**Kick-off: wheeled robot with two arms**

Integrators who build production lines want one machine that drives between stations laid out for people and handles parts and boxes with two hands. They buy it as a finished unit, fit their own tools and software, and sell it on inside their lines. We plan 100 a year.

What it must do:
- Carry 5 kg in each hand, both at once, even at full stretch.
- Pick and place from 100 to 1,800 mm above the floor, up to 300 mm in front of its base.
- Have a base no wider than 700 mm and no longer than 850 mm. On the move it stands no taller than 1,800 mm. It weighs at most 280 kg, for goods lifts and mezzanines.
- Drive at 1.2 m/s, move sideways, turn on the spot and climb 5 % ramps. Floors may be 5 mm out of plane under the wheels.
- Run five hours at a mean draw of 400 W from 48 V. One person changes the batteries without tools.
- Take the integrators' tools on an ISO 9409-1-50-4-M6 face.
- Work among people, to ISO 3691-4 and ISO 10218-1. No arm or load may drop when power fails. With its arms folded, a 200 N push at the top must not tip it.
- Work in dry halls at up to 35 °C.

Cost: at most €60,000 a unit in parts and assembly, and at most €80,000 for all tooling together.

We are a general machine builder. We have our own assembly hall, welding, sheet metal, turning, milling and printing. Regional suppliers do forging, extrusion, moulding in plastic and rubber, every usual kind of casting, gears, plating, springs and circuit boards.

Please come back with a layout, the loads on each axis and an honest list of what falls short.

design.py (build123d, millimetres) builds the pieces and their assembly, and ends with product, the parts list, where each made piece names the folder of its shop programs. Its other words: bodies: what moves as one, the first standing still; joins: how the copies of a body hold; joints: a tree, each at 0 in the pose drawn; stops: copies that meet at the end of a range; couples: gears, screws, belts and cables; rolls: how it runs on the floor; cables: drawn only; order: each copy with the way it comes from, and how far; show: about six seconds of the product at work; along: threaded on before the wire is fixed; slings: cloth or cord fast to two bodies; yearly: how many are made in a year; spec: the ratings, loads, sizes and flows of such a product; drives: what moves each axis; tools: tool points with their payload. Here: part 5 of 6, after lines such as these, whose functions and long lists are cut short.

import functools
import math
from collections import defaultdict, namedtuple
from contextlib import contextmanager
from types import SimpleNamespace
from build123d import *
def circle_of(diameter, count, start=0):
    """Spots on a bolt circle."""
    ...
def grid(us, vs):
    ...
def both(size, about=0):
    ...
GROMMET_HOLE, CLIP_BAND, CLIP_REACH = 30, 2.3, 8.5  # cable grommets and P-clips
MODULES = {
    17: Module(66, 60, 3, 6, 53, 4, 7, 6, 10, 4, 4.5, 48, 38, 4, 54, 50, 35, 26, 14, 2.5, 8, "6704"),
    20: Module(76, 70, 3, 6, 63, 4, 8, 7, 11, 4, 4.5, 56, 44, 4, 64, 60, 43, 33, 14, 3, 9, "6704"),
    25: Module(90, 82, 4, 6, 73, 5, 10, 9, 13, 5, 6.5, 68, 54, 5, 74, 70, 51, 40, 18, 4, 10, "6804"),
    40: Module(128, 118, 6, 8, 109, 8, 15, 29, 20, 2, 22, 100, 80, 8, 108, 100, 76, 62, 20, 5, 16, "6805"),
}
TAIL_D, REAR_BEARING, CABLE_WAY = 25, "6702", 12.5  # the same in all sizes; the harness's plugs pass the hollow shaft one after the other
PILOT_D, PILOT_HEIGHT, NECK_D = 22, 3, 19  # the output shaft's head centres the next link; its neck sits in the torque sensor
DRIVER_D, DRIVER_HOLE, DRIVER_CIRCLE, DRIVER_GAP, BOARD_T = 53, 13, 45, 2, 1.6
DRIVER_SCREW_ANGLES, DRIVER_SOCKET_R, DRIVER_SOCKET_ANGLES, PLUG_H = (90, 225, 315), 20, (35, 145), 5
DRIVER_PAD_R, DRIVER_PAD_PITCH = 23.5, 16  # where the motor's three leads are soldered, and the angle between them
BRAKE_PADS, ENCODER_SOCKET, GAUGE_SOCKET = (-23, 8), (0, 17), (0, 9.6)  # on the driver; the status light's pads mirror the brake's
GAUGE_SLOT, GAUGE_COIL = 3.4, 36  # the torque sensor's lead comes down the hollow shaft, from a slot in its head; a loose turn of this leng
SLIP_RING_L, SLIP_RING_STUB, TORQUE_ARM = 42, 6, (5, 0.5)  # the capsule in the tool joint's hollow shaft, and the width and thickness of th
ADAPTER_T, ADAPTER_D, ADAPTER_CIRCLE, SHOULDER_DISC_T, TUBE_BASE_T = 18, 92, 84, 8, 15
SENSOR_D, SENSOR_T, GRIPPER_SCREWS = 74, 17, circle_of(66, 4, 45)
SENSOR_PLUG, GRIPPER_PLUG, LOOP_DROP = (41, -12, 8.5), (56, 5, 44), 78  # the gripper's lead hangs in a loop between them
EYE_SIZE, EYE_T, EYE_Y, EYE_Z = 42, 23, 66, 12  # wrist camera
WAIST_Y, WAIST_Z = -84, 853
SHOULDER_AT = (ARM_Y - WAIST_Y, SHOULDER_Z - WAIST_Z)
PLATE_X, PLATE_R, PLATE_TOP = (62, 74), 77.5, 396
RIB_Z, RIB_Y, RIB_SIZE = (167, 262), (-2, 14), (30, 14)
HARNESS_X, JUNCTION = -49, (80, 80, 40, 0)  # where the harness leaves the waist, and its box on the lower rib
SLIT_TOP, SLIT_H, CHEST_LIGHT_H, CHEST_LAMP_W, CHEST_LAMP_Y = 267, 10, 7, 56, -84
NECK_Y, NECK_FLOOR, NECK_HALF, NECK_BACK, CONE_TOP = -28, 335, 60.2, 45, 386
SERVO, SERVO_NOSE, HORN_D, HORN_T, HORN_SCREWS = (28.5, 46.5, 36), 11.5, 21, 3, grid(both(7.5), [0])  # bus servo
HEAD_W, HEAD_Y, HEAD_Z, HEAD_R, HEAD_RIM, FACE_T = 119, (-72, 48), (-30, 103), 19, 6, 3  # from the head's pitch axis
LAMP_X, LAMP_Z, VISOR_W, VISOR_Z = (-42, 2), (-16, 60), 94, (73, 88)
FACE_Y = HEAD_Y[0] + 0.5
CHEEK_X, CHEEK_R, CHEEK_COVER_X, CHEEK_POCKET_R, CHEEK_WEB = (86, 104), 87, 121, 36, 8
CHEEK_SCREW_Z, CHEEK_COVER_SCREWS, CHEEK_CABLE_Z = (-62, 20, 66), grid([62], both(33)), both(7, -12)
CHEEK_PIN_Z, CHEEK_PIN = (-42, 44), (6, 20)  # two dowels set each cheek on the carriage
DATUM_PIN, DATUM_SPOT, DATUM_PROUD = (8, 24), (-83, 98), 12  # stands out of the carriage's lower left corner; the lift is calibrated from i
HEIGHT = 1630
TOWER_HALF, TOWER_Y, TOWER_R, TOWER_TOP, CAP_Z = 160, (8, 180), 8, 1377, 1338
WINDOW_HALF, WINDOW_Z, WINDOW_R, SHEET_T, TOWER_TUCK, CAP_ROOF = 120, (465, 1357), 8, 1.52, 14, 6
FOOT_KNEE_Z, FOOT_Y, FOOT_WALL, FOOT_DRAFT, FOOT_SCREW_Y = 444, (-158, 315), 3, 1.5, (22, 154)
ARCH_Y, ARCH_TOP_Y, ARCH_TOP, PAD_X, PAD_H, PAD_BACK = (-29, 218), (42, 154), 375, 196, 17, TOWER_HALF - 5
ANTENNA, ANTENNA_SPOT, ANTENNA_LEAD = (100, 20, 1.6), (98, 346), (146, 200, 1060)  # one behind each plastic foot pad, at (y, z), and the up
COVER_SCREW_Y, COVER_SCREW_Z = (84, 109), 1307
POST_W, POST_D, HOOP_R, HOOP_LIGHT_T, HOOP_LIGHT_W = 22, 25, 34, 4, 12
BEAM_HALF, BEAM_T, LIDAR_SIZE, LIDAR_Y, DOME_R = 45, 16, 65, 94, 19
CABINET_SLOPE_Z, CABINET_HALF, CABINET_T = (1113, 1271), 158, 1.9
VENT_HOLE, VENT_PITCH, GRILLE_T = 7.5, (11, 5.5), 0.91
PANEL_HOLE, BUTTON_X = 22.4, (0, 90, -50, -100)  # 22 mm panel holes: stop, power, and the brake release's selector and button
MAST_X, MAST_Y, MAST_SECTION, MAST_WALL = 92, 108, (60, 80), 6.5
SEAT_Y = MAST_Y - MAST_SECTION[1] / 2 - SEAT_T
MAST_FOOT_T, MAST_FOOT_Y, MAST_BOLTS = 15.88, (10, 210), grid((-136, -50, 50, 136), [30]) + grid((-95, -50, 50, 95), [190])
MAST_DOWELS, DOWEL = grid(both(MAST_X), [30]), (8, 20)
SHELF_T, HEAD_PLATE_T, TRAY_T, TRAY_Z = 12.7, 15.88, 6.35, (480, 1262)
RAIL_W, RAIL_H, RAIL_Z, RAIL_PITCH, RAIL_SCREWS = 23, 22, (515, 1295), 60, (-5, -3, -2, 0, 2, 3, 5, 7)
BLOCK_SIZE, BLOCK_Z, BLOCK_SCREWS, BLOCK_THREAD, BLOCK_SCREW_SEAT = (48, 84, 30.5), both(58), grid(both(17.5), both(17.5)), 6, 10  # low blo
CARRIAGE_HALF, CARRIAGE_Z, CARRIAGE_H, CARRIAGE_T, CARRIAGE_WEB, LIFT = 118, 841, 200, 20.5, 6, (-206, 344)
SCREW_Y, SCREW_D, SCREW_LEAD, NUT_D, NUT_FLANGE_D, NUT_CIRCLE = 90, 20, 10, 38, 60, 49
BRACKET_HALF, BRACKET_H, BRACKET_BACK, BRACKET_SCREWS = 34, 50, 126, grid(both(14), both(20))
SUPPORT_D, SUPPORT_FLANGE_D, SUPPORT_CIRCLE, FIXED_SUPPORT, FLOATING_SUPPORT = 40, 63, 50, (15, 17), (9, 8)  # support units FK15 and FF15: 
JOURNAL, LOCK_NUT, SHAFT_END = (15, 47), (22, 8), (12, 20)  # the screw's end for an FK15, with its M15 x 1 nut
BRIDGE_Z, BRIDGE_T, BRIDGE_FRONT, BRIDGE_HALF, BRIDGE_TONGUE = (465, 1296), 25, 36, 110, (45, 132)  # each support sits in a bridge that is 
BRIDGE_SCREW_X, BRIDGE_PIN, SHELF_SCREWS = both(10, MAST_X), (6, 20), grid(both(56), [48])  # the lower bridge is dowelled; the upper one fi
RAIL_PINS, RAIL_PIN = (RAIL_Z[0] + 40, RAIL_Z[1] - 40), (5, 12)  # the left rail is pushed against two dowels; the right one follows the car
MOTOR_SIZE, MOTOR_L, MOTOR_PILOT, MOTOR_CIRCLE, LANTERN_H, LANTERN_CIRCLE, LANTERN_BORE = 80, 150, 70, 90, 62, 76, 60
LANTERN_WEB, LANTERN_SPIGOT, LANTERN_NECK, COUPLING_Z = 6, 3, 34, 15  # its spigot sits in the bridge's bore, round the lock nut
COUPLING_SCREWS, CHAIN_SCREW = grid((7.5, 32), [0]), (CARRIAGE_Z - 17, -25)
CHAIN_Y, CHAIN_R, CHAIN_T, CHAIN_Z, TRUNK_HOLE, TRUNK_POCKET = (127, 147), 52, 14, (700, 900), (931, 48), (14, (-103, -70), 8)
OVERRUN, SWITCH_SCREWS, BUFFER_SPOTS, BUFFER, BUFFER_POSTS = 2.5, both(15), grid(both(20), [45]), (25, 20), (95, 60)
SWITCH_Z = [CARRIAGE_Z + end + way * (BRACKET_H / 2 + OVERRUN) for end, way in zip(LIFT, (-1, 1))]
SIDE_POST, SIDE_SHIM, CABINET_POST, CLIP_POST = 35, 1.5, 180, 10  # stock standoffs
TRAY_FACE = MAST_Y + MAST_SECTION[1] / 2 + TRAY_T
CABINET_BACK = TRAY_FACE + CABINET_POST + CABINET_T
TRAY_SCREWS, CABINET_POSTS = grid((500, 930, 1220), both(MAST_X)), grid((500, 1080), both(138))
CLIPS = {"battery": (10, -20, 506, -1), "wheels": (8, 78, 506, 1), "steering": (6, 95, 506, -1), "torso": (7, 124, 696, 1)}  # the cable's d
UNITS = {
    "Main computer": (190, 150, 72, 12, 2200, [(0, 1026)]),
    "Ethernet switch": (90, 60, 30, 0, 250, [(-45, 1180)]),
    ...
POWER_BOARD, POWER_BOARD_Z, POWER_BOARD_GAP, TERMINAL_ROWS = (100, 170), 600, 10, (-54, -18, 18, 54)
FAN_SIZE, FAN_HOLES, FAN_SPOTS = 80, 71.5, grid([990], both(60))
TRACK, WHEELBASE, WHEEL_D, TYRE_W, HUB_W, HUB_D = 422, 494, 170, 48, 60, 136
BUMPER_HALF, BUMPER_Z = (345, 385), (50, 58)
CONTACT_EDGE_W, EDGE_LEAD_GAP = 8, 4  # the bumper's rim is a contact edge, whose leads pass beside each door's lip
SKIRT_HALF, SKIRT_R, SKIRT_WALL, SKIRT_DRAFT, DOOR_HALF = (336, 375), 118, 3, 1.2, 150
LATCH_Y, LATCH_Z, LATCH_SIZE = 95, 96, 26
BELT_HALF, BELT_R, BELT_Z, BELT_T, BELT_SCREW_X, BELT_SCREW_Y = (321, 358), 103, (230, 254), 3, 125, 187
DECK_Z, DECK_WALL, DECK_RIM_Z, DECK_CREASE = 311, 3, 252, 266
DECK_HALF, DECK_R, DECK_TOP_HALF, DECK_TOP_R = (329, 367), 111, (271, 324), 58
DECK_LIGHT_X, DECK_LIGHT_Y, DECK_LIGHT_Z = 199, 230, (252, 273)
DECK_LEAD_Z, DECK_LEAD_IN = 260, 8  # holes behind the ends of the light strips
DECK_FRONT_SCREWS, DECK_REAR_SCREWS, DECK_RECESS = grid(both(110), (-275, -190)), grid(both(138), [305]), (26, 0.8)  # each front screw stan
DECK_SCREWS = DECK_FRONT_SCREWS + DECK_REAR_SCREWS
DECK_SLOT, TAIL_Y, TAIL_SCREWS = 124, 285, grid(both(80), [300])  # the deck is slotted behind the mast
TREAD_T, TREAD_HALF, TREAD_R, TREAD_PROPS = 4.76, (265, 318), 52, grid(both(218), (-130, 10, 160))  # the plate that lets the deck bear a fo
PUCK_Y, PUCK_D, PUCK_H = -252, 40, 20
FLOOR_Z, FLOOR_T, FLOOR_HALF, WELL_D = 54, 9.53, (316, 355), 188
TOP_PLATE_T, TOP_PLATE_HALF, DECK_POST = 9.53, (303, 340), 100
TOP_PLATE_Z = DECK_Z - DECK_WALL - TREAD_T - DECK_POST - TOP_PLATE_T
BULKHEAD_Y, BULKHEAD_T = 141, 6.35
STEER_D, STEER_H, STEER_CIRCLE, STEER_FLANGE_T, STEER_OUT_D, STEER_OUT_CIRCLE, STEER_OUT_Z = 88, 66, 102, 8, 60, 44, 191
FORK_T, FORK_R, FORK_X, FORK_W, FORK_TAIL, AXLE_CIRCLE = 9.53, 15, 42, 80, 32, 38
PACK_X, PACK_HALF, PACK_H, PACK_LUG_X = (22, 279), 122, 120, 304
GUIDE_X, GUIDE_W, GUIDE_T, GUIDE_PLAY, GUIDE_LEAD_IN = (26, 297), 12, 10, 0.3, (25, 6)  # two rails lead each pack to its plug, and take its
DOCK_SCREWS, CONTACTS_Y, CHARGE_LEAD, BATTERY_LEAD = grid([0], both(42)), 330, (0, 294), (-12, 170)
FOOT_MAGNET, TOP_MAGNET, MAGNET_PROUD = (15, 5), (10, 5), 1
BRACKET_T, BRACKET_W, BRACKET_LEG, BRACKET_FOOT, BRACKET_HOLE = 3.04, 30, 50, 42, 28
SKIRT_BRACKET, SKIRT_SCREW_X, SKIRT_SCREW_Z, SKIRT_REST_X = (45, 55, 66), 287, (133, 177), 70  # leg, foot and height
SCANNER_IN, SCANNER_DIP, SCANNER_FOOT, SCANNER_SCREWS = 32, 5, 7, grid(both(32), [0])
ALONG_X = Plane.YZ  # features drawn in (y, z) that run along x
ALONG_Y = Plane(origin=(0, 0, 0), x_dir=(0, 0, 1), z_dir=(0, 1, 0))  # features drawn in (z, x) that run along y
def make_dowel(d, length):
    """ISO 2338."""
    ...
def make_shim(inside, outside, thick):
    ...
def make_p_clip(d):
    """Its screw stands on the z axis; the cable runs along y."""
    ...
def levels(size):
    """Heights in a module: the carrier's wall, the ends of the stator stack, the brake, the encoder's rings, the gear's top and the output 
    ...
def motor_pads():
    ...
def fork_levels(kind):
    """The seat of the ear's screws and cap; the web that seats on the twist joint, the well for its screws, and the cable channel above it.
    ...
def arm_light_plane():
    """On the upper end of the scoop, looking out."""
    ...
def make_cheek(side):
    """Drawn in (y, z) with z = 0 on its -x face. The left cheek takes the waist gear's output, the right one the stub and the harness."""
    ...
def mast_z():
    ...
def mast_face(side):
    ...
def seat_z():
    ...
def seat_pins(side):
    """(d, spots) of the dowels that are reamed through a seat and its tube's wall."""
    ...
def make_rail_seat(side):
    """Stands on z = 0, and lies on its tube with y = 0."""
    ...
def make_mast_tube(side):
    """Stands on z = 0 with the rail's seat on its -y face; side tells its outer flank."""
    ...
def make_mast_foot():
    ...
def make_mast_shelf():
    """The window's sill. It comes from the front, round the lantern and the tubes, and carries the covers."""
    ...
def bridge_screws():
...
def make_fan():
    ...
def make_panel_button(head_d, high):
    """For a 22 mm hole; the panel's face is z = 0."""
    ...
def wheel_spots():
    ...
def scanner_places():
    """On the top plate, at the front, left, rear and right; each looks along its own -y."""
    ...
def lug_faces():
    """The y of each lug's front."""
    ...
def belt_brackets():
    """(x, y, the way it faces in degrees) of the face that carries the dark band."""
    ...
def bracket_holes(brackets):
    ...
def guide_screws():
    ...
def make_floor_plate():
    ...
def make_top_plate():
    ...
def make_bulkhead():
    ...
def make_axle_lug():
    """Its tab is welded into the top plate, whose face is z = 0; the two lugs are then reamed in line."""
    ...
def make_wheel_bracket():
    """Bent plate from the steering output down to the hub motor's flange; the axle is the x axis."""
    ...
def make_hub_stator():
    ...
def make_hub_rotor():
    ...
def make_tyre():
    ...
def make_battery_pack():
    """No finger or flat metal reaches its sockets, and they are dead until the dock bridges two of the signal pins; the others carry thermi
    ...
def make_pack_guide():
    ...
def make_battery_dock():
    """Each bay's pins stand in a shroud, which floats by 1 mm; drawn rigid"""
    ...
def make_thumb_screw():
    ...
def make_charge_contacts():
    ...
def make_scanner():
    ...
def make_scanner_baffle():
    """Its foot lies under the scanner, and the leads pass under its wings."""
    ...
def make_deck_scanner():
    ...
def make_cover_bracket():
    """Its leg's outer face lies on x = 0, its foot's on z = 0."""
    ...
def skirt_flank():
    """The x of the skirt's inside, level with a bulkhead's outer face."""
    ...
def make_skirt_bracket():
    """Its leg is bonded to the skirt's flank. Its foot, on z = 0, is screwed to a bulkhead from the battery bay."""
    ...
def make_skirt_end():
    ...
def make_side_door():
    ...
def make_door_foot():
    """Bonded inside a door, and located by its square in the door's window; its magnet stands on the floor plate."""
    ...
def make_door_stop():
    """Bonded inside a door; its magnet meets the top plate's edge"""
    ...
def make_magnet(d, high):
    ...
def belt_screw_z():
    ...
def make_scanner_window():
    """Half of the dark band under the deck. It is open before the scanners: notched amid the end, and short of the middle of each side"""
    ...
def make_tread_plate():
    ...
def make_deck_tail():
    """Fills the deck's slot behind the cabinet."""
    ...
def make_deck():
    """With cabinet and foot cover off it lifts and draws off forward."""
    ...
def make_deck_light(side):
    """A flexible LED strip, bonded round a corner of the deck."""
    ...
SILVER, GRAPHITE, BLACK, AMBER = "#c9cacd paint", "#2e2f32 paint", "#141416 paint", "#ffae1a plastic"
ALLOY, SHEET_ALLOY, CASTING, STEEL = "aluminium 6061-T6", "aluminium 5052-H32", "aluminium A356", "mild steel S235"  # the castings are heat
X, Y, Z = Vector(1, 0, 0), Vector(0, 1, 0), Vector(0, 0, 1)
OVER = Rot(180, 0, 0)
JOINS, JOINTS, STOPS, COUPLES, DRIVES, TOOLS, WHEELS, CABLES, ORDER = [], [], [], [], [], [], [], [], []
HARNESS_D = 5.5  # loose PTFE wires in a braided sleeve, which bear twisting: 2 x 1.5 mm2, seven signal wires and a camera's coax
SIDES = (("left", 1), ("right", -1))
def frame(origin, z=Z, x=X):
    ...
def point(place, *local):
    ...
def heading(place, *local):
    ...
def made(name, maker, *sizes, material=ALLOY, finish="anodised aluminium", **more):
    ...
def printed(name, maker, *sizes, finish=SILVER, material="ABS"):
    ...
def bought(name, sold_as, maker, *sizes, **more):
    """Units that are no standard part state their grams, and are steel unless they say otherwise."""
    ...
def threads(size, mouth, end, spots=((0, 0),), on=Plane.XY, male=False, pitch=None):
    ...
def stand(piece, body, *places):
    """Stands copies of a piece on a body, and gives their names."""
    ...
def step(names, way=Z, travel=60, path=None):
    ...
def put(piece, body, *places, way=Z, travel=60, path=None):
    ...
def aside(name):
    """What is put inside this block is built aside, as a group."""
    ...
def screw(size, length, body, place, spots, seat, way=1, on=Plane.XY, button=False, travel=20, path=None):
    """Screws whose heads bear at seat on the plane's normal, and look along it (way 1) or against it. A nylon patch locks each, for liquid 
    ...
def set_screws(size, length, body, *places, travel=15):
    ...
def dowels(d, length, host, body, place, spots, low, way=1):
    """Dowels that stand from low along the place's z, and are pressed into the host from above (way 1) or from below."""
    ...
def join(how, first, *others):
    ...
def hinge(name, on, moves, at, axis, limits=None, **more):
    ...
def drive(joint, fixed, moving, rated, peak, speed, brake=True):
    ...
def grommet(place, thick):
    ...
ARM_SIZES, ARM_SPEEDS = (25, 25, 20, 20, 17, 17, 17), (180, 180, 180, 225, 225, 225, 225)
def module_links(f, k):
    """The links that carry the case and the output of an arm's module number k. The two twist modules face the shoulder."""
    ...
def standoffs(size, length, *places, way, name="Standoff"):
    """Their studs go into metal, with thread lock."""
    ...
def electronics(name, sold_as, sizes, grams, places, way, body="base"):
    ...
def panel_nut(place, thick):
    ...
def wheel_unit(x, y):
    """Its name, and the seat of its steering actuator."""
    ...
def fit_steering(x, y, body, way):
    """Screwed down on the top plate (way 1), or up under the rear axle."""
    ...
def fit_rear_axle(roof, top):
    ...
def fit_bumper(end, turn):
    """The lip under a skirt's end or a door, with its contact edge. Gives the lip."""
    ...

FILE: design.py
def fit_chassis():
    floor, top, frame_finish = FLOOR_Z + FLOOR_T, TOP_PLATE_Z + TOP_PLATE_T, dict(material=STEEL, finish=BLACK)
    base = put(made("Floor plate", make_floor_plate, **frame_finish), "base", Pos(0, 0, FLOOR_Z))
    walls = put(made("Bulkhead", make_bulkhead, **frame_finish), "base", *[frame((0, way * BULKHEAD_Y, floor), Y * way, -X * way) for way in (-1, 1)])
    roof = put(made("Top plate", make_top_plate, **frame_finish), "base", Pos(0, 0, TOP_PLATE_Z))
    lugs = put(made("Axle lug", make_axle_lug, **frame_finish), "base", *[Pos(0, y, top) for y in lug_faces()], travel=20)
    join("weld", base, *walls)  # MIG fillets
    join("weld", roof, *walls, *lugs)
    join("snap", base, grommet(Pos(*CHARGE_LEAD, FLOOR_Z), FLOOR_T))
    join("snap", roof, grommet(Pos(*BATTERY_LEAD, TOP_PLATE_Z), TOP_PLATE_T))
    join("snap", walls[1], grommet(frame((0, BULKHEAD_Y, (floor + TOP_PLATE_Z) / 2), Y), BULKHEAD_T))
    dowels(*DOWEL, roof, "base", Pos(), MAST_DOWELS, TOP_PLATE_Z)
    fit_rear_axle(roof, top)
    hub_motor = "hub motor 170 x 48, 48 V 400 W, 15 N m, with encoder, parking brake 20 N m and polyurethane tyre"
    for x, y in wheel_spots():
        name, seat = wheel_unit(x, y)
        steer, wheel, axle = f"{name} steering", f"{name} wheel", seat * Pos(0, 0, WHEEL_D / 2 - top)
        if y < 0:
            fit_steering(x, y, "base", 1)
        put(made("Wheel bracket", make_wheel_bracket, **frame_finish), steer, axle, way=-Z, travel=140)
        screw(6, 16, steer, seat, circle_of(STEER_OUT_CIRCLE, 4, 45), STEER_OUT_Z - top - FORK_T, -1, travel=130)
        hub = axle * ALONG_X.location
        parts = [stand(piece, body, hub)[0] for piece, body in (
            (bought("Hub motor stator", hub_motor, make_hub_stator, grams=2600, threads=threads(6, FORK_X, FORK_X - 10, circle_of(AXLE_CIRCLE, 4, 45))), steer),
            (bought("Hub motor rotor", hub_motor, make_hub_rotor, grams=1500, material="aluminium and magnets", finish="#232325 paint"), wheel),
            (bought("Tyre", hub_motor, make_tyre, grams=470, material="polyurethane", finish="black rubber"), wheel))]
        step(parts, path=[Vector(heading(axle, -6, 0, 0)), -Z * 130])
        screw(6, 16, steer, hub, circle_of(AXLE_CIRCLE, 4, 45), FORK_X + FORK_T, travel=10)
        hinge(wheel, steer, wheel, (x, y, WHEEL_D / 2), X)
        drive(wheel, parts[0], parts[1], 15, 35, 1010)
        WHEELS.append([wheel, parts[2]])
    dock = "blind-mate battery dock 48 V, two bays with floating shrouded plugs of 2 poles and 6 signal pins, with two-way hot-swap switches, precharge, charge relay, CAN and 50 A main fuse"
    put(bought("Battery dock", dock, make_battery_dock, grams=600, material="PA6 with steel nuts", finish="black plastic", threads=threads(5, 0, 10, DOCK_SCREWS)), "base", Pos(0, 0, floor), way=X, travel=355)
    screw(5, 16, "base", Pos(), DOCK_SCREWS, FLOOR_Z, -1, button=True)
    bays = [Pos(0, 0, floor) * Rot(0, 0, turn) for turn in (0, 180)]
    for bay in bays:
        put(made("Pack guide", make_pack_guide, material="acetal (POM)", finish="black plastic"), "base", bay, bay * Pos(0, 0, GUIDE_T) * OVER, way=heading(bay, 1, 0, 0), travel=315)
    screw(4, 20, "base", Pos(), guide_screws(), FLOOR_Z, -1, button=True)
    for bay in bays:
        put(bought("Battery pack", "lithium battery pack 48 V 30 Ah, 1440 Wh, with protection board, fuse, thermistor, and a sunk touch-safe socket with enable and CAN contacts",
                   make_battery_pack, grams=14000, material="steel case", finish="dark grey paint"), "base", bay, way=heading(bay, 1, 0, 0), travel=315)
        put(bought("Thumb screw", "knurled thumb screw M6 x 14", make_thumb_screw, grams=25, threads=threads(6, 0, -14, male=True)), "base", bay * Pos(PACK_LUG_X, 0, 6), travel=25)
    contacts = Pos(0, CONTACTS_Y, FLOOR_Z)
    put(bought("Charging contacts", "charging contact block, two poles, 60 V 30 A", make_charge_contacts, grams=150, material="PA6 and copper", finish="black plastic"), "base", contacts, way=-Z, travel=20)
    screw(5, 20, "base", contacts, grid(both(45), [0]), -12, -1, travel=5)
    electronics("Wheel servo drive", "two-axis servo drive 48 V 2 x 20 A, CAN, safe torque off, separate 48 V input for logic and brakes, brake outputs with a release input",
                (110, 70, 36, 8), 520, [Pos(x, -130, top) for x in both(75)], Z)
    for place in scanner_places():
        foot = Pos(0, 0, top + GRILLE_T) * place
        put(made("Scanner baffle", make_scanner_baffle, material=SHEET_ALLOY, finish=BLACK), "base", Pos(0, 0, top) * place)
        put(bought("Base scanner", "laser scanner on a tilting foot, with protective fields on two safety outputs, inputs for two contact edges, 24 V 4 W, Ethernet",
                   make_scanner, grams=190, material="PC", finish="black plastic"), "base", foot)
        screw(4, 12, "base", foot, SCANNER_SCREWS, 4, button=True, travel=50)
    bracket = made("Cover bracket", make_cover_bracket, material=STEEL, finish=BLACK)
    put(bracket, "base", *[Pos(x, y, top) * Rot(0, 0, a) for x, y, a in belt_brackets()])
    screw(5, 12, "base", Pos(), bracket_holes(belt_brackets()), top + BRACKET_T, travel=50)
    for way, turn in ((-1, Pos()), (1, Rot(0, 0, 180))):
        band = turn * Pos(0, 0, BELT_Z[0])
        put(made("Scanner window", make_scanner_window, material="acrylic", finish="#101012 plastic"), "base", band, way=Y * way, travel=380)
        high = belt_screw_z()
        screw(3, 6, "base", turn, grid([high], both(BELT_SCREW_X)), -BELT_HALF[1], -1, ALONG_Y, button=True)
        for side in (-1, 1):
            screw(3, 6, "base", turn, [(-BELT_SCREW_Y - 18, high)], side * BELT_HALF[0], side, ALONG_X, button=True)
    for way, turn in ((-1, Pos()), (1, Rot(0, 0, 180))):
        with aside(f"skirt {way + 2}") as group:
            skirt = put(made("Skirt end", make_skirt_end, material="ABS", finish=SILVER), "base", turn)
            join("glue", skirt, fit_bumper(True, turn))
            rests = [turn * Pos(x, SKIRT_WALL - SKIRT_HALF[1], top + BRACKET_T) * Rot(0, 0, -90) * OVER for x in both(SKIRT_REST_X)]
            flanks = [turn * frame((side * skirt_flank(), -BULKHEAD_Y - BULKHEAD_T, sum(SKIRT_SCREW_Z) / 2), -Y, X * side) for side in (-1, 1)]
            join("glue", skirt, *put(bracket, "base", *rests, way=-Y * way, travel=260))  # structural adhesive; these two rest on the top plate
            join("glue", skirt, *put(made("Skirt bracket", make_skirt_bracket, material=STEEL, finish=BLACK), "base", *flanks, way=-Y * way))
        step(group, Y * way, 260)
        for side in (-1, 1):  # in through the door's opening
            screw(5, 12, "base", turn, grid(SKIRT_SCREW_Z, [side * SKIRT_SCREW_X]), -BULKHEAD_Y, 1, ALONG_Y, button=True, path=[-Y * way * 16, -X * way * side * 80])
    magnet = lambda d, high: bought(f"Door magnet {d}", f"MAGNET {d}x{high}", make_magnet, d, high)
    for way, turn in ((1, Pos()), (-1, Rot(0, 0, 180))):
        with aside(f"door {way + 2}") as group:
            door = put(made("Battery door", make_side_door, material="ABS", finish=SILVER), "base", turn)
            spots = [turn * Pos(0, y, 0) for y in both(LATCH_Y)]
            holders = put(printed("Door foot", make_door_foot), "base", *spots, way=-X * way) + put(made("Door stop", make_door_stop, material="ABS", finish="black plastic"), "base", *spots, way=-X * way)
            feet = put(magnet(*FOOT_MAGNET), "base", *[spot * Pos(FLOOR_HALF[0] - 10, 0, floor) for spot in spots], way=-Z)
            heads = put(magnet(*TOP_MAGNET), "base", *[spot * frame((TOP_PLATE_HALF[0], 0, TOP_PLATE_Z + TOP_PLATE_T / 2), X, Y) for spot in spots], way=-X * way)
            for holder, disc in zip(holders, feet + heads):
                join("glue", holder, disc)
            join("glue", door, *holders, fit_bumper(False, turn))
        step(group, X * way)
        join("magnet", base, *feet)
        join("magnet", roof, *heads)
    standoffs(5, DECK_POST, *[Pos(x, y, top) for x, y in DECK_SCREWS + TAIL_SCREWS + TREAD_PROPS], way=Z, name="Deck post")


def fit_deck():
    """Tread plate and deck slide in from the front, round the mast."""
    level = Pos(0, 0, DECK_Z)
    put(made("Tread plate", make_tread_plate, material=SHEET_ALLOY, finish="aluminium"), "base", level * Pos(0, 0, -DECK_WALL - TREAD_T), path=[Z * 2, -Y * 700])
    with aside("deck") as group:
        deck = put(made("Deck", make_deck, material="ABS", finish=GRAPHITE), "base", level)
        for name, side in (("Left deck light", 1), ("Right deck light", -1)):
            for turn in (0, 180):
                corner = level * Rot(0, 0, turn)
                join("glue", deck, put(bought(name, "flexible LED strip 21 wide, amber, 24 V 2 W", make_deck_light, side, grams=16, material="PVC", finish=AMBER),
                                       "base", corner, way=heading(corner, 0.707 * side, -0.707, 0)))
        puck = level * Pos(0, PUCK_Y, 0)
        put(bought("Deck scanner", "laser scanner 360 degrees, 24 V 1 W, Ethernet", make_deck_scanner, grams=45, material="PC", finish="black plastic", threads=threads(22, 0, -14, male=True, pitch=1)), "base", puck)
        panel_nut(puck, DECK_WALL)
        for name, side in (("Left foot pad", 1), ("Right foot pad", -1)):
            pad = put(printed(name, make_foot_pad, side, finish=GRAPHITE), "base", level)
            join("glue", deck, pad)
            join("glue", pad, put(bought("Wi-Fi antenna", "flat antenna 2.4 and 5 GHz, {} x {} x {}, self-adhesive, with coax socket".format(*ANTENNA), make_antenna, grams=6, material="FR4", finish="black plastic"),
                                  "base", frame((side * PAD_BACK, *ANTENNA_SPOT), -X * side, Y), way=-X * side, travel=20))
    step(group, path=[Z * 62, -Y * 750])
    put(printed("Deck tail", make_deck_tail, finish=GRAPHITE), "base", level)
    screw(5, 16, "base", level, DECK_FRONT_SCREWS, -DECK_RECESS[1], button=True)
    screw(5, 16, "base", level, DECK_REAR_SCREWS + TAIL_SCREWS, 0, button=True)


def lift_drive():
    """Built on the bench from the screw downward, so that the lock nut and the coupling lie open. Gives the group."""
    z, (lower, upper), bracket = screw_levels(), (Pos(0, 0, level) for level in BRIDGE_Z), Pos(0, SCREW_Y, CARRIAGE_Z)
    seat, lantern = lower * Pos(0, SCREW_Y, BRIDGE_T), lower * Pos(0, SCREW_Y, 0)
    motor, hung = lantern * Pos(0, 0, -LANTERN_H), upper * Pos(0, SCREW_Y, 0) * OVER
    coupling, bridge = motor * Pos(0, 0, COUPLING_Z), made("Screw bridge", make_screw_bridge)
    ball_screw = f"ball screw and nut {SCREW_D} x {SCREW_LEAD}, thread 785 long, ends for FK15 and FF15, 11 kN"
    servo_motor = "servo motor 80 flange, 48 V 750 W, 2.4 N m, 3000 rpm, with brake 3.2 N m and absolute encoder"
    def support(fixed, place, way):
        name, sold_as = ("Fixed screw bearing", "ball screw support unit FK15, paired angular contact bearings") if fixed else ("Floating screw bearing", "ball screw support unit FF15, floating")
        race = stand(bought(name + " race", sold_as, make_support_race, fixed, grams=54 if fixed else 14), "lift screw", place)[0]
        step([race] + stand(bought(name, sold_as, make_screw_support, fixed, grams=330 if fixed else 210, finish="blackened steel"), "base", place), way, 80)
        join("press", spindle, race)
    with aside("lift drive") as group:
        spindle = stand(bought("Lift ball screw", ball_screw, make_ball_screw, grams=2050, threads=threads(JOURNAL[0], z.end, z.nut + 2, male=True, pitch=1)), "lift screw", seat)[0]
        nut = stand(bought("Lift ball nut", ball_screw, make_ball_nut, grams=420), "carriage", bracket * Pos(0, 0, BRACKET_H / 2))[0]
        step([spindle, nut])
        put(made("Nut bracket", make_nut_bracket), "carriage", bracket, way=-Z, travel=440)
        screw(5, 20, "carriage", bracket, circle_of(NUT_CIRCLE, 4, 45), BRACKET_H / 2 + 10)
        support(True, seat, -Z)
        put(bought("Screw lock nut", "lock nut M15 x 1 of the support unit FK15", make_lock_nut, grams=19, finish="blackened steel", threads=threads(JOURNAL[0], 0, -LOCK_NUT[1], pitch=1)),
            "lift screw", seat * Pos(0, 0, z.nut), way=-Z, travel=45)
        put(bridge, "base", lower, way=-Z, travel=70)
        screw(5, 20, "base", seat, circle_of(SUPPORT_CIRCLE, 4, 45), FIXED_SUPPORT[0] - 5.5)
        put(made("Motor lantern", make_motor_lantern), "base", lantern, way=-Z, travel=40)
        screw(5, 25, "base", lantern, circle_of(LANTERN_CIRCLE, 4, 45), BRIDGE_T - 9, path=[Z * 55, -Y * 130])
        with aside("lift motor") as geared:
            case = stand(bought("Lift motor", servo_motor, make_lift_motor, grams=3200, material="aluminium and steel", finish="black paint"), "base", motor)[0]
            shaft = stand(bought("Lift motor shaft", servo_motor, make_lift_motor_shaft, grams=280), "lift screw", motor)[0]
            step([case, shaft])
            put(bought("Lift coupling", "disc coupling 40 x 39, bores 19 and 12, 8 N m", make_coupling, grams=100, material="aluminium", finish="aluminium",
                       threads=threads(5, 20, 9.5, COUPLING_SCREWS[:1], ALONG_Y) + threads(5, 20, 6, COUPLING_SCREWS[1:], ALONG_Y)), "lift screw", coupling)
            set_screws(5, 10, "lift screw", coupling * ALONG_Y.location * Pos(*COUPLING_SCREWS[0], 18))
        step(geared, -Z, 70)
        screw(6, 20, "base", motor, circle_of(MOTOR_CIRCLE, 4, 45), -8, -1, travel=150)
        set_screws(5, 10, "lift screw", coupling * ALONG_Y.location * Pos(*COUPLING_SCREWS[1], 15), travel=65)
        support(False, hung, Z)
        put(bridge, "base", upper, travel=30)
        screw(5, 16, "base", hung, circle_of(SUPPORT_CIRCLE, 4, 45), FLOATING_SUPPORT[0] - 5.5)
        buffer = bought("Lift buffer", "rubber buffer {} x {}, M6 stud".format(*BUFFER), make_buffer, grams=20, material="rubber", finish="black rubber", threads=threads(6, 0, -10, male=True))
        for level, turn, way, post in zip((BRIDGE_Z[0] + BRIDGE_T, BRIDGE_Z[1]), (Pos(), OVER), (Z, -Z), BUFFER_POSTS):
            spots = [Pos(x, y, level) * turn for x, y in BUFFER_SPOTS]
            standoffs(6, post, *spots, way=way, name="Buffer post")
            put(buffer, "base", *[spot * Pos(0, 0, post) for spot in spots], way=way, travel=15)
    JOINTS.append({"name": "lift", "type": "slide", "on": "base", "moves": "carriage", "at": [0, SCREW_Y, CARRIAGE_Z], "axis": [0, 0, 1], "range": list(LIFT)})
    hinge("lift screw", "base", "lift screw", point(seat, 0, 0, 0), Z)
    COUPLES.append({"follows": "lift screw", "drive": "lift", "ratio": -360 / SCREW_LEAD, "between": [spindle, nut], "unit": True})
    drive("lift", case, shaft, 1300, 3900, 150)
    return group

def fit_tower():
    (low, top), sill, frame_finish = mast_z(), WINDOW_Z[0], dict(material=STEEL, finish=BLACK)
    front, rear = mast_face(-1), mast_face(1)
    with aside("mast") as mast:
        foot = put(made("Mast foot", make_mast_foot, **frame_finish), "base", Pos(0, 0, low - MAST_FOOT_T))
        tubes = [put(made(f"{name.capitalize()} mast tube", make_mast_tube, side, **frame_finish), "base", Pos(side * MAST_X, MAST_Y, low)) for name, side in SIDES]
        for plate in (foot, put(made("Mast head", make_mast_head, **frame_finish), "base", Pos(0, 0, top))):
            join("weld", plate, *tubes)  # MIG fillets
        seats = [put(made(f"{name.capitalize()} rail seat", make_rail_seat, side, **frame_finish), "base", Pos(side * MAST_X, front, seat_z()[0]), way=-Y) for name, side in SIDES]
        for tube, seat in zip(tubes, seats):
            join("weld", tube, seat)  # stitched, 30 in 120, on both edges by turns
        for (_, side), tube, seat in zip(SIDES, tubes, seats):
            for (d, spots), (_, length), depth in zip(seat_pins(side), (BRIDGE_PIN, RAIL_PIN), (MAST_WALL, MAST_WALL - 1.5)):
                join("press", seat, *dowels(d, length, tube, "base", Pos(side * MAST_X, 0, 0) * ALONG_Y.location, spots, front + depth - length, -1))
        guide = "profile rail and two low carriage blocks 25, 780 long, 26.5 kN"
        for x in both(MAST_X):
            rail, face = Pos(x, SEAT_Y, CARRIAGE_Z), -5.5 - BLOCK_SIZE[2]
            step(stand(bought("Lift rail 25", guide, make_rail, grams=2500), "base", rail)
                 + stand(bought("Rail block 25", guide, make_rail_block, grams=420, threads=threads(6, face, face + BLOCK_THREAD, BLOCK_SCREWS, ALONG_Y)), "carriage",
                         *[rail * Pos(0, 0, z) for z in BLOCK_Z]), -Y, 80)
            screw(6, 25, "base", rail, [(k * RAIL_PITCH, 0) for k in RAIL_SCREWS], 9 - RAIL_H, -1, ALONG_Y, travel=50)
        step(lift_drive(), -Y, 150)
        for level in BRIDGE_Z:
            screw(6, 35, "base", Pos(0, 0, level), bridge_screws(), BRIDGE_FRONT + 6.5, -1, ALONG_Y)
        shelf = put(made("Mast shelf", make_mast_shelf, material=SHEET_ALLOY, finish=BLACK), "base", Pos(0, 0, sill - SHELF_T), way=-Y, travel=170)
        screw(6, 25, "base", Pos(), SHELF_SCREWS, sill - SHELF_T, -1)
        for z in SWITCH_Z:
            switch = frame((MAST_X - MAST_SECTION[0] / 2, SCREW_Y, z), -X, Y)
            put(bought("Lift limit switch", "inductive limit switch 24 V, NC, 8 mm on any metal", make_limit_switch, grams=20, material="PBT", finish="orange plastic"), "base", switch, way=-Y, travel=80)
            screw(4, 12, "base", switch, grid([0], SWITCH_SCREWS), 8)
    step(mast, Z, 130)
    screw(8, 25, "base", Pos(), MAST_BOLTS, low, travel=110)
    fit_deck()
    carriage = Pos(0, TOWER_Y[0], CARRIAGE_Z)
    with aside("carriage") as group:
        slide = put(made("Lift carriage", make_carriage, finish=GRAPHITE), "carriage", carriage)
        dowels(*CHEEK_PIN, slide, "carriage", carriage * ALONG_Y.location, cheek_screws(CHEEK_PIN_Z), -CHEEK_PIN[1] / 2, -1)
        join("press", slide, put(bought("Datum pin", "ISO2338 {}x{}".format(*DATUM_PIN), make_dowel, *DATUM_PIN, finish="blackened steel"),
                                 "carriage", carriage * ALONG_Y.location * Pos(*DATUM_SPOT, -DATUM_PROUD), way=-Y, travel=20))
        across = Pos(0, WAIST_Y, WAIST_Z) * ALONG_X.location
        put(made("Left cheek", make_cheek, 1, finish=SILVER), "carriage", across * Pos(0, 0, CHEEK_X[0]), way=-Y)
        put(made("Right cheek", make_cheek, -1, finish=SILVER), "carriage", across * Pos(0, 0, -CHEEK_X[1]), way=-Y)
        screw(8, 25, "carriage", carriage, cheek_screws(), CARRIAGE_T - 9, 1, ALONG_Y)
    step(group, -Y, 150)
    screw(6, 16, "carriage", carriage, block_screws(), BLOCK_SCREW_SEAT, -1, ALONG_Y, travel=190)
    screw(8, 25, "carriage", carriage, BRACKET_SCREWS, 9, -1, ALONG_Y)
    join("glue", slide, put(bought("Waist safety pad", "pressure-sensitive safety pad 161 x 75 x 4, self-adhesive, two NC channels, 24 V", make_waist_pad, grams=55, material="rubber", finish="#2e2f32 rubber"),
                            "carriage", carriage, way=-Y, travel=20))
    chain = "drag chain 14 x 20, radius 52, 550 travel, with strain relief at both ends"
    put(bought("Drag chain", chain, make_drag_chain, grams=160, material="PA6 links", finish="black plastic", flexible=True), "base", Pos(), way=Y)  # stiff links on hinges
    screw(4, 6, "base", Pos(), [(CHAIN_Y[0] + 3, CHAIN_Z[1] + 10)], MAST_X - MAST_SECTION[0] / 2 - 1.5, -1, ALONG_X, button=True)
    screw(4, 10, "carriage", Pos(), [CHAIN_SCREW], CHAIN_Y[0] + 1.5, 1, ALONG_Y, button=True)
    for name, z, length in (("Lower bellows", sill, CARRIAGE_Z - CARRIAGE_H / 2 - sill), ("Upper bellows", CARRIAGE_Z + CARRIAGE_H / 2, WINDOW_Z[1] - CARRIAGE_Z - CARRIAGE_H / 2)):
        put(bought(name, f"pleated way cover 250 wide, 24 pleats, {name.lower()}", make_bellows, length, grams=260, material="fabric", finish="#0c0c0d fabric"), "base", Pos(0, 0, z), way=-Y, travel=60)
    join("glue", "Lower bellows-1", shelf, slide)  # both bellows hold by hook-and-loop tape, and pull off for service
    join("glue", "Upper bellows-1", "Tower cap-1", slide)
    with aside("cage") as cage:
        cap = put(made("Tower cap", make_tower_cap, finish=GRAPHITE), "base", Pos(0, 0, CAP_Z))
        join("glue", cap, put(bought("Cap safety edge", "pressure-sensitive safety edge 20 x 25, 190 long, self-adhesive, two NC channels, 24 V", make_cap_edge, grams=55, material="rubber",
                                     finish="#2e2f32 rubber"), "base", Pos(0, 0, CAP_Z), way=-Y, travel=35))
        for y, way in ((TOWER_Y[0] + POST_D, -1), (TOWER_Y[1] - POST_D, 1)):
            place = frame((0, y, TOWER_TOP), Y * way, -X * way)
            hoop = put(made("Cage hoop", make_hoop, finish=GRAPHITE), "base", place)
            for lens in (place, place * Pos(0, 0, HOOP_LIGHT_W) * Rot(0, 180, 0)):
                join("glue", hoop, put(bought("Cage light", "flexible LED strip 12 x 4, amber, 24 V 1 W", make_hoop_light, grams=3.5, material="PVC", finish=AMBER), "base", lens))
            put(made("Hoop cover", make_hoop_cover, material=SHEET_ALLOY, finish=GRAPHITE), "base", place * Pos(0, 0, -GRILLE_T), place * Rot(0, 180, 0), way=-Y * way, travel=20)
            screw(3, 6, "base", place, hoop_cover_screws(), -GRILLE_T, -1, button=True)
        screw(6, 20, "base", Pos(), hoop_screws(), TOWER_TOP - 8, -1, travel=30)
        beam = Pos(0, 0, HEIGHT - POST_W - BEAM_T)
        put(made("Lidar beam", make_lidar_beam, finish=BLACK), "base", beam, way=-Z, travel=30)
        screw(4, 12, "base", beam, beam_screws(), 10, -1)
        sold_as = "dome lidar 360 x 59 degrees, 24 V 7 W, Ethernet"
        step(stand(bought("Roof lidar", sold_as, make_lidar_body, grams=240, material="aluminium", finish="#b8b9bc paint"), "base", beam)
             + stand(bought("Roof lidar window", sold_as, make_lidar_dome, grams=25, material="PC", finish="#101012 plastic"), "base", beam * Pos(0, LIDAR_Y, -4)), -Z, 50)
        screw(3, 10, "base", beam, lidar_screws(), -4, -1, button=True)
    step(cage, Z, 60)
    screw(5, 25, "base", Pos(), cap_screws(), top, -1)
    for name, side in (("Left tower side", 1), ("Right tower side", -1)):
        spots = [frame((side * (MAST_X + MAST_SECTION[0] / 2), y, COVER_SCREW_Z), X * side, Y) for y in COVER_SCREW_Y]
        put(bought("Post washer", f"washer 4.3 x 12 x {SIDE_SHIM}", make_shim, 4.3, 12, SIDE_SHIM, grams=1.2), "base", *spots, way=X * side)
        standoffs(4, SIDE_POST, *[spot * Pos(0, 0, SIDE_SHIM) for spot in spots], way=X * side)
        put(made(name, make_tower_side, side, material=STEEL, finish=GRAPHITE), "base", Pos(0, 0, sill), way=X * side)
        screw(4, 10, "base", Pos(), grid(COVER_SCREW_Y, [COVER_SCREW_Z]), side * TOWER_HALF, side, ALONG_X, button=True)
    put(made("Foot cover", make_foot_cover, material="ABS", finish=GRAPHITE), "base", Pos(0, 0, DECK_Z), path=[Z * 22, -Y * 480])
    for side in (-1, 1):
        screw(4, 12, "base", Pos(), grid(FOOT_SCREW_Y, [sill - SHELF_T / 2]), side * (TOWER_HALF + FOOT_WALL + 0.3), side, ALONG_X, button=True)
    tray = Pos(0, rear, 0)
    plate = put(made("Electronics tray", make_tray, material=SHEET_ALLOY, finish="aluminium"), "base", tray, way=Y)
    join("snap", plate, grommet(tray * ALONG_Y.location * Pos(*TRUNK_HOLE), TRAY_T))
    screw(5, 12, "base", tray, TRAY_SCREWS, TRAY_T, 1, ALONG_Y, button=True)
    ratings = {"Main computer": "AI computer 12 V 60 W, 275 TOPS, with two Wi-Fi leads and CAN", "Ethernet switch": "Ethernet switch, 8 ports that also feed the lidars, 24 V 4 W",
               "Safety controller": "safety controller 24 V 3 W, two channels, with four scanner ports, inputs for safety edges, and outputs for contactors, safe torque off and pulsed brake release",
               "Lift servo drive": "servo drive 48 V 25 A, CAN, safe torque off, limit switch inputs, brake chopper, dynamic brake, separate 48 V input for logic and brake, brake output with a release input",
               "Converter 24 V": "DC-DC converter 48 to 24 V 300 W, remote on", "Converter 12 V": "DC-DC converter 48 to 12 V 200 W, remote on",
               "Drive contactor": "DC contactor 48 V 100 A, coil 24 V, with mirror contact", "Precharge resistor": "aluminium-housed resistor 10 ohm 50 W",
               "Braking resistor": "aluminium-housed resistor 4.7 ohm 50 W",
               "Fuse block": "blade fuse block, four ways, 32 V, with 2 A fuses for lights and fans and 7.5 A for the rest"}
    on_tray = lambda x, z, y=0: frame((x, TRAY_FACE + y, z), Y, -X)
    for name, (*sizes, grams, spots) in UNITS.items():
        electronics(name, ratings[name], sizes, grams, [on_tray(x, z) for x, z in spots], Y)
    board = on_tray(0, POWER_BOARD_Z, POWER_BOARD_GAP)
    standoffs(3, POWER_BOARD_GAP, *[board * Pos(x, y, -POWER_BOARD_GAP) for x, y in power_board_holes()], way=Y)
    put(made("Power board", make_power_board, material="FR4", finish="green"), "base", board, way=Y)
    screw(3, 6, "base", board, power_board_holes(), BOARD_T, button=True)
    for name, (d, _, _, side) in CLIPS.items():
        z, x = clip_screw(name)
        standoffs(4, CLIP_POST, on_tray(x, z), way=Y)
        clip = frame((x, TRAY_FACE + CLIP_POST, z), Y, X * side)
        put(bought(f"Cable clip {d}", f"rubber-lined P-clip {d}", make_p_clip, d, grams=5, finish="zinc steel"), "base", clip, way=Y)
        screw(4, 8, "base", clip, [(0, 0)], 1.6, button=True)
    standoffs(5, CABINET_POST, *[on_tray(x, z) for z, x in CABINET_POSTS], way=Y, name="Cabinet post")
    sheet = dict(material=SHEET_ALLOY, finish=GRAPHITE)
    with aside("cabinet") as cabinet:
        back = put(made("Cabinet back", make_cabinet_back, **sheet), "base", Pos())
        for side in (-1, 1):
            wall = put(made("Cabinet side", make_cabinet_side, **sheet), "base", ALONG_X.location * Pos(0, 0, side * (CABINET_HALF - CABINET_T / 2) - CABINET_T / 2), way=X * side)
            join("weld", wall, back)  # TIG corner seam
            join("weld", wall, put(made("Vent grille", make_vent_grille, material=SHEET_ALLOY, finish="#3a3b3e paint"), "base",
                                   ALONG_X.location * Pos(0, 0, side * (CABINET_HALF - CABINET_T - GRILLE_T / 2) - GRILLE_T / 2), way=-X * side))  # spot welds
        put(bought("Cabinet fan", "axial fan 80 x 80 x 25, 12 V 2 W, 64 m3/h", make_fan, grams=80, material="PBT", finish="black plastic",
                   threads=threads(4, 0, 25, grid(both(FAN_HOLES / 2), both(FAN_HOLES / 2)))), "base", *[frame((x, CABINET_BACK - CABINET_T, z), -Y, X) for z, x in FAN_SPOTS], way=-Y)
        screw(4, 10, "base", Pos(), fan_screws(), CABINET_BACK, 1, ALONG_Y, button=True)
        for name, sold_as, sizes, x, finish in (("Emergency stop button", "emergency stop button, one-piece body for a 22 mm hole, 40 mm mushroom, two NC contacts", (40, 32), BUTTON_X[0], "#c81e1e plastic"),
                                                ("Power button", "latching power switch 22 mm, two poles 60 V, lit 24 V", (19, 10), BUTTON_X[1], "steel"),
                                                ("Brake release selector", "rotary selector 22 mm, six positions: off, left arm, right arm, waist, lift, wheels", (21, 22), BUTTON_X[2], "black plastic"),
                                                ("Brake release button", "push button 22 mm, hold to run, two NO contacts", (19, 10), BUTTON_X[3], "#e0b400 plastic")):
            place = stop_plane().location * Pos(x, 0, 0)
            put(bought(name, sold_as, make_panel_button, *sizes, grams=55, material="PA6", finish=finish, threads=threads(22, 0, -45, male=True, pitch=1)), "base", place, way=heading(place, 0, 0, 1))
            panel_nut(place, CABINET_T)
    step(cabinet, Y, 190)
    screw(5, 10, "base", Pos(), CABINET_POSTS, CABINET_BACK, 1, ALONG_Y, button=True)


def cable(d, *runs):
    """Each run is (body, place, corner, corner, ...). The cable goes straight from corner to corner, and bends at three diameters' radius."""
    corners = [(body, Vector(point(place, *spot))) for body, place, *spots in runs for spot in spots]
    ways = [(b - a).normalized() for (_, a), (_, b) in zip(corners, corners[1:])]
    through = []
    for (body, here), before, after in zip(corners, ways[:1] + ways, ways + ways[-1:]):
        run = 3.02 * d * math.tan(math.radians(before.get_angle(after)) / 2)
        for spot, way in ((here - before * run, before), (here + after * run, after))[run < 0.05:]:
            through.append([body, [round(v, 2) for v in spot], [round(v, 4) for v in way]])
    CABLES.append({"d": d, "finish": "black rubber", "through": through})


def loom(d, *corners):
    cable(d, ("base", Pos(), *corners))


def to_clip(name, row):
    """From a terminal of the power board to the corner from which the cable runs through its clip."""
    d, x, _, _ = CLIPS[name]
    y, z = TRAY_FACE + CLIP_POST + CLIP_BAND + d / 2, POWER_BOARD_Z + TERMINAL_ROWS[row]
    return [(math.copysign(46, x), y, z), (x, y, z)]


def socket(size, inner):
    """Where a harness parts for its two plugs on a module's driver. The inner one goes through the hollow shaft."""
    return (*circle_of(2 * DRIVER_SOCKET_R, 1, DRIVER_SOCKET_ANGLES[inner])[0], levels(size).plug)


def wire_module(size, seat, housing, output, sliding):
    """Leads of the motor, the brake, the encoder and the torque sensor. sliding: the hollow shaft holds a slip ring."""
    m, z = MODULES[size], levels(size)
    rim, over, lane, under = max(m.motor / 2 - 1.5, DRIVER_PAD_R), z.board - BOARD_T - 3, CABLE_WAY / 2 - 1.4, z.back - DRIVER_GAP / 2
    for x, y in motor_pads():
        notch = -math.sqrt(rim ** 2 - x ** 2)
        cable(2.5, (housing, seat, (x, notch, z.stack_end - m.winding), *([(x, y, z.board)] if rim < DRIVER_D / 2 else [(x, notch, over), (x, y + 2.5, over)])))
    for x, y in (BRAKE_PADS, ENCODER_SOCKET):
        cable(1.2, (housing, seat, (-x, y, z.back), (-x, y, z.board)))
    gauges, plug = [(0, NECK_D / 2 + 1, z.hub + 0.7), (0, lane, z.hub + 0.7)], (*GAUGE_SOCKET, under)
    if sliding:
        cable(1.2, (output, seat, *gauges, (0, lane, z.rings + SLIP_RING_L)))
        cable(1.2, (housing, seat, (0, SLIP_RING_STUB / 2, under), plug))
    else:
        coil = [(x, y, z.hub - 6 - k * GAUGE_COIL / 8) for k, (x, y) in enumerate(circle_of(2 * lane + 0.4, 8, 90))]
        cable(1.2, (output, seat, *gauges, *coil[:4]), (housing, seat, *coil[4:], (0, lane, z.hub - 6 - GAUGE_COIL), (0, lane, under), plug))


def wire_arm(s, f):
    """Shoulder pitch has a branch of its own. The arm's other branch passes it, and runs from driver to driver through every hollow shaft."""
    links, seats, waist = f.links, f.seats, Pos(0, WAIST_Y, WAIST_Z)
    far = circle_of(5, 1, DRIVER_SOCKET_ANGLES[1] + 180)[0]
    inner = [(module_links(f, k)[0], seats[k], socket(size, True), (*far, levels(size).plug)) for k, size in enumerate(ARM_SIZES)]
    outer = [(module_links(f, k)[0], seats[k], socket(size, False)) for k, size in enumerate(ARM_SIZES)]
    arrives = lambda k: (*inner[k][:2], *inner[k][:1:-1])
    def down_fork(kind, body, place):
        z = fork_levels(kind)
        return (body, place, (0, z.cap + 6, 0), (0, z.cap + 5.6, -26), (0, z.cap + 1.2, z.channel), (0, -1.5, z.channel))
    box_top, x = RIB_Z[0] + JUNCTION[0] / 2, PLATE_X[1] + TUBE_BASE_T + levels(25).plug
    cable(HARNESS_D, ("torso", waist, (s * 34, -23, box_top), (s * x, -23, RIB_Z[1] + 14)), outer[0])
    cable(HARNESS_D, ("torso", waist, (s * 27, -14, box_top), (s * 27, -14, RIB_Z[1] + 14), (s * 27, *SHOULDER_AT)), (links[1], f.link, (0, 0, 42.5), (0, levels(25).plug, 42.5)), outer[1])
    cable(HARNESS_D, inner[1], down_fork("shoulder", links[2], f.fork), arrives(2))
    cable(HARNESS_D, outer[2], (links[3], f.upper, (0, 18, 130), (-7, 2, 75), (-7, 2, 37), (levels(20).plug, 2, 37)), outer[3])
    cable(HARNESS_D, inner[3], down_fork("elbow", links[4], f.elbow), arrives(4))
    cable(HARNESS_D, outer[4], (links[5], f.forearm, (0, -18, -74), (0, levels(17).plug, -52)), outer[5])
    cable(HARNESS_D, inner[5], (links[6], f.wrist, (0, 40, 0), (0, 39.9, -45), (0, 17, -70)), outer[6])
    cable(4, (*inner[6][:3], (*circle_of(SLIP_RING_STUB, 1, DRIVER_SOCKET_ANGLES[1])[0], levels(17).plug)))  # to the slip ring, and on from it
    cable(4, (links[7], seats[6], (0, 0, levels(17).rings + SLIP_RING_L)), (links[7], f.tool, (0, 0, 0)))
    (x0, y0, z0), (x1, y1, z1) = GRIPPER_PLUG, SENSOR_PLUG
    cable(4, (links[7], f.tool, (x0, y0 - 24, z0), (x0, -LOOP_DROP, z0), (x1, -LOOP_DROP, z1), (x1, y1 - 4, z1)))
    cable(3, (links[7], f.tool, (EYE_SIZE / 2, EYE_Y - 12, EYE_Z + 8), (32, EYE_Y - 12, EYE_Z + 8), (32, 19, SENSOR_T / 2)))
    cable(2.5, (links[3], f.upper * arm_light_plane().location, (0, 0, -3), (0, 0, -24)), (links[3], seats[2], (*BRAKE_PADS, levels(20).board - BOARD_T)))


def wire_torso(waist, seat, head):
    top, bottom, lane = RIB_Z[0] + JUNCTION[0] / 2, RIB_Z[0] - JUNCTION[0] / 2, HARNESS_X + 5.5
    cable(HARNESS_D, ("torso", waist, (-8, -23, bottom), (lane, 0, 92), (lane, 0, 55)), ("torso", seat, socket(40, False)))
    cable(2.5, ("torso", waist, (0, -49, RIB_Z[0]), (0, -60, RIB_Z[0]), (0, -60, 253), (0, CHEST_LAMP_Y + 3, 253)))
    cable(3, ("torso", waist, (16, -16, top), (20, -16, 280), (20, -16, 326), (SERVO[0] / 2, -16, 343)))
    up_neck = lambda s: (("torso", waist, (s * 19, NECK_Y, 368), (s * 13, NECK_Y, 383)), ("neck", waist, (s * 5.5, NECK_Y - 4, 396)), ("head", head, (s * 5.5, 15, -27)))
    loop = ((5.5, 24, 38), (30, 24, 38), (30, 24, SERVO[0] / 2))  # over the pitch servo: the slack for the head's whole yaw and pitch
    cable(3, ("torso", waist, (SERVO[0] / 2, NECK_Y, 345), (19, NECK_Y, 353)), *up_neck(1), ("head", head, *loop))
    cable(3, ("torso", waist, (-16, NECK_Y, top), (-19, NECK_Y, 280)), *up_neck(-1), ("head", head, (-10, 18, 10), (-10, -52, 45), (-10, -52, VISOR_Z[0] - 8)))
    cable(2.5, ("head", head, (20, 10, SERVO[0] / 2), (20, 10, 30), (-20, FACE_Y + FACE_T + 8, 30)))
    # Power and data trunks: tray, drag chain, carriage, right cheek, waist stub, junction box
    fixed, (hole_z, hole_x), power = MAST_X - MAST_SECTION[0] / 2 - CHAIN_T / 2, TRUNK_HOLE, to_clip("torso", 3)
    free, cheek = fixed - 2 * CHAIN_R, -sum(CHEEK_X) / 2
    for d, y, k, start in ((7, 133, 0, [*power, (*power[1][:2], 760), (power[1][0], 180, 820), (power[1][0], 180, hole_z + 8), (hole_x, 180, hole_z + 8), (hole_x, 133, hole_z + 8)]),
                           (6, 141, 1, [(95, 205, 990), (120, 205, 990), (120, 205, hole_z), (hole_x, 205, hole_z), (hole_x, 141, hole_z)])):
        z, side, peak = WAIST_Z + CHEEK_CABLE_Z[k], 8 * k - 4, CARRIAGE_Z + 11 + 8 * k
        chain = [(fixed - CHAIN_R + u, y, CHAIN_Z[0] - v) for u, v in circle_of(2 * CHAIN_R + 1, 16, 11.25)[:8]]
        cable(d, ("base", Pos(), *start, (fixed, y, CHAIN_Z[1]), *chain),
              ("carriage", Pos(), (free, y, peak), (free, 102, peak), (free, 70, z), (free, 35, z), (cheek, 35, z), (cheek, -8, z), (-110, -45, WAIST_Z + side), (-110, WAIST_Y, WAIST_Z + side)),
              ("torso", waist, (HARNESS_X - 3, side, side), (HARNESS_X - 3, side, 92), (-30 + 10 * k, -23, bottom)))


def wire_chassis():
    top, face, low = TOP_PLATE_Z + TOP_PLATE_T, TRAY_FACE, (FLOOR_Z + FLOOR_T + TOP_PLATE_Z) / 2
    down = lambda name, row, z: [*to_clip(name, row), (*to_clip(name, row)[1][:2], z)]
    loom(10, *down("battery", 0, 400)[1:], (*BATTERY_LEAD, 330), (*BATTERY_LEAD, 185), (-5, 170, low - 1), (-5, 110, low - 1), (-5, 55, 110))
    loom(6, (0, CONTACTS_Y - 16, FLOOR_Z - 6), (*CHARGE_LEAD, FLOOR_Z - 6), (*CHARGE_LEAD, low), (6, 200, low), (6, 110, low), (6, 55, 116))  # charging
    loom(8, *down("wheels", 0, 480), (18, 170, 420), (18, 170, 226), (18, -20, 226), (45, -70, 220), (45, -95, 220))
    loom(8, (20, -130, 215), (-20, -130, 215))
    # CAN, safe torque off and brake release: lift drive, wheel drives, steering chain
    loom(4, (29, face + 55, 815), (29, 240, 815), (29, 240, 560), (29, 186, 470), (29, 186, 232), (29, -20, 232), (60, -70, 230), (60, -95, 230))
    loom(4, (20, -115, 226), (-20, -115, 226))
    loom(3, (36, face + 55, 815), (36, 240, 815), (36, 240, 560), (36, 186, 470), (36, 186, 232), (36, -20, 232), (68, -70, 232), (68, -95, 232))  # beside it, their logic and brake supply
    loom(3, (20, -145, 215), (-20, -145, 215))
    x, y = BATTERY_LEAD[0], BATTERY_LEAD[1] + 8.5
    loom(3, (2, 55, 126), (2, 110, low + 8), (2, 160, low + 8), (x, y, low + 20), (x, y, 330), (x, 200, 400), (x, 252, 520), (x, 252, 970), (x, face + 72, 970))  # the packs' CAN, to the computer
    x, y, r = TRACK / 2, WHEELBASE / 2, STEER_D / 2
    loom(4, (60, -165, 226), (60, -y, 226), (x - r, -y, 226))
    cable(6, ("base", Pos(), *down("steering", 1, 470), (40, 171, 410), (40, 171, 259)), ("rear axle", Pos(), (40, y, 259), (x - r, y, 259)))
    cable(6, ("rear axle", Pos(), (x - r, y, 246), (r - x, y, 246)))
    for s in (-1, 1):
        cable(6, ("rear axle", Pos(), (s * (x + 24), y - 37, 245)), ("base", Pos(), (s * (x + 24), 37 - y, 245)))
        for end, lead in ((-1, [(s * 130, -140, 220), (s * (x + 4), -140, 220), (s * (x + 4), -175, 290)]), (1, [(s * 130, -115, 220), (s * 160, -115, 220), (s * 160, 100, 290), (s * (x + 4), 190, 290)])):
            cable(6, ("base", Pos(), *lead, (s * (x + 4), end * y, 290)),
                  (wheel_unit(s, end)[0] + " steering", Pos(s * x, end * y, 0), (s * 4, 0, WHEEL_D + 7.8), (-s * 37, 0, WHEEL_D + 7.8), (-s * 37, 0, WHEEL_D / 2 + 26)))
    rise = lambda lane: [(lane, 157, 400), (lane, 172, 440), (lane, 172, 485), (lane, 262, 540)]
    level, ports = top + GRILLE_T + SCANNER_FOOT + 17, (-38, -54, -46, -70)
    aside_mast = lambda s, port: [(s * 281, 70, level), (s * 135, 160, level), (s * 110, 160, level), (s * 110, 160, 440), (s * 110, 200, 480), (s * 110, 285, 540), (port, 285, 825), (port, face + 90, 825)]
    ways = ([(-50, -318, level), (-50, -240, level), (-8, -180, 245), (-8, -30, 245), (-38, 20, 224), (-38, 157, 224), *rise(ports[0]), (ports[0], 262, 840), (ports[0], face + 90, 840)], aside_mast(1, ports[1]),
            [(-46, 318, level), (-46, 296, level), (-46, 272, 254), (-46, 157, 254), *rise(ports[2]), (ports[2], 262, 840), (ports[2], face + 90, 840)], aside_mast(-1, ports[3]))
    for place, side, way in zip(scanner_places(), (-1, 1, 1, -1), ways):
        cable(5, ("base", Pos(0, 0, top) * place, (side * 25, 8, level - top)), ("base", Pos(), *way))  # to the safety controller
    gap, lip, scanner = DOOR_HALF + 0.5 - EDGE_LEAD_GAP / 2, sum(BUMPER_Z) / 2, BELT_HALF[0] - SCANNER_IN + 8
    for sx, sy in grid((-1, 1), (-1, 1)):  # the contact edges, to the side scanners
        loom(2.5, *[(sx * x, sy * y, z) for x, y, z in ((BUMPER_HALF[0] - CONTACT_EDGE_W, gap, lip), (FLOOR_HALF[0] + 3, gap, lip), (FLOOR_HALF[0] + 3, gap, 68), (FLOOR_HALF[0] + 3, 134, 90),
                                                        (FLOOR_HALF[0] + 3, 134, level - 5), (scanner, 70, level - 5), (scanner, 25, level - 5))])
    loom(5, (0, PUCK_Y, DECK_Z - 14), (0, PUCK_Y, 270), (-20, -60, 270), (-30, 20, 232), (-30, 157, 232), *rise(-30), (-22, 255, 800), (-25, 255, 1120), (-25, 225, 1172), (-25, face + 30, 1172))
    (hx, hy), lx, ly, z = DECK_HALF, DECK_LIGHT_X + DECK_LEAD_IN, DECK_LIGHT_Y + DECK_LEAD_IN, DECK_LEAD_Z
    loom(2.5, (-140, face + 35, 820), (-140, 235, 820), (-140, 235, 560), (-105, 215, 520), (-105, 174, 476), (-105, 174, 290), (-lx, hy - 22, z + 20), (-lx, hy - 12, z), (-lx, hy, z))  # deck lights
    over = z + 18  # above the scanners
    loom(2.5, (-lx, -hy, z), (-lx, 16 - hy, z), (-lx, 36 - hy, over), (lx, 36 - hy, over), (lx, 16 - hy, z), (lx, -hy, z))
    for s in (-1, 1):
        loom(2.5, (s * hx, ly, z), (s * (hx - 16), ly, z), (s * (hx - 36), ly, over), (s * (hx - 36), -ly, over), (s * (hx - 16), -ly, z), (s * hx, -ly, z))
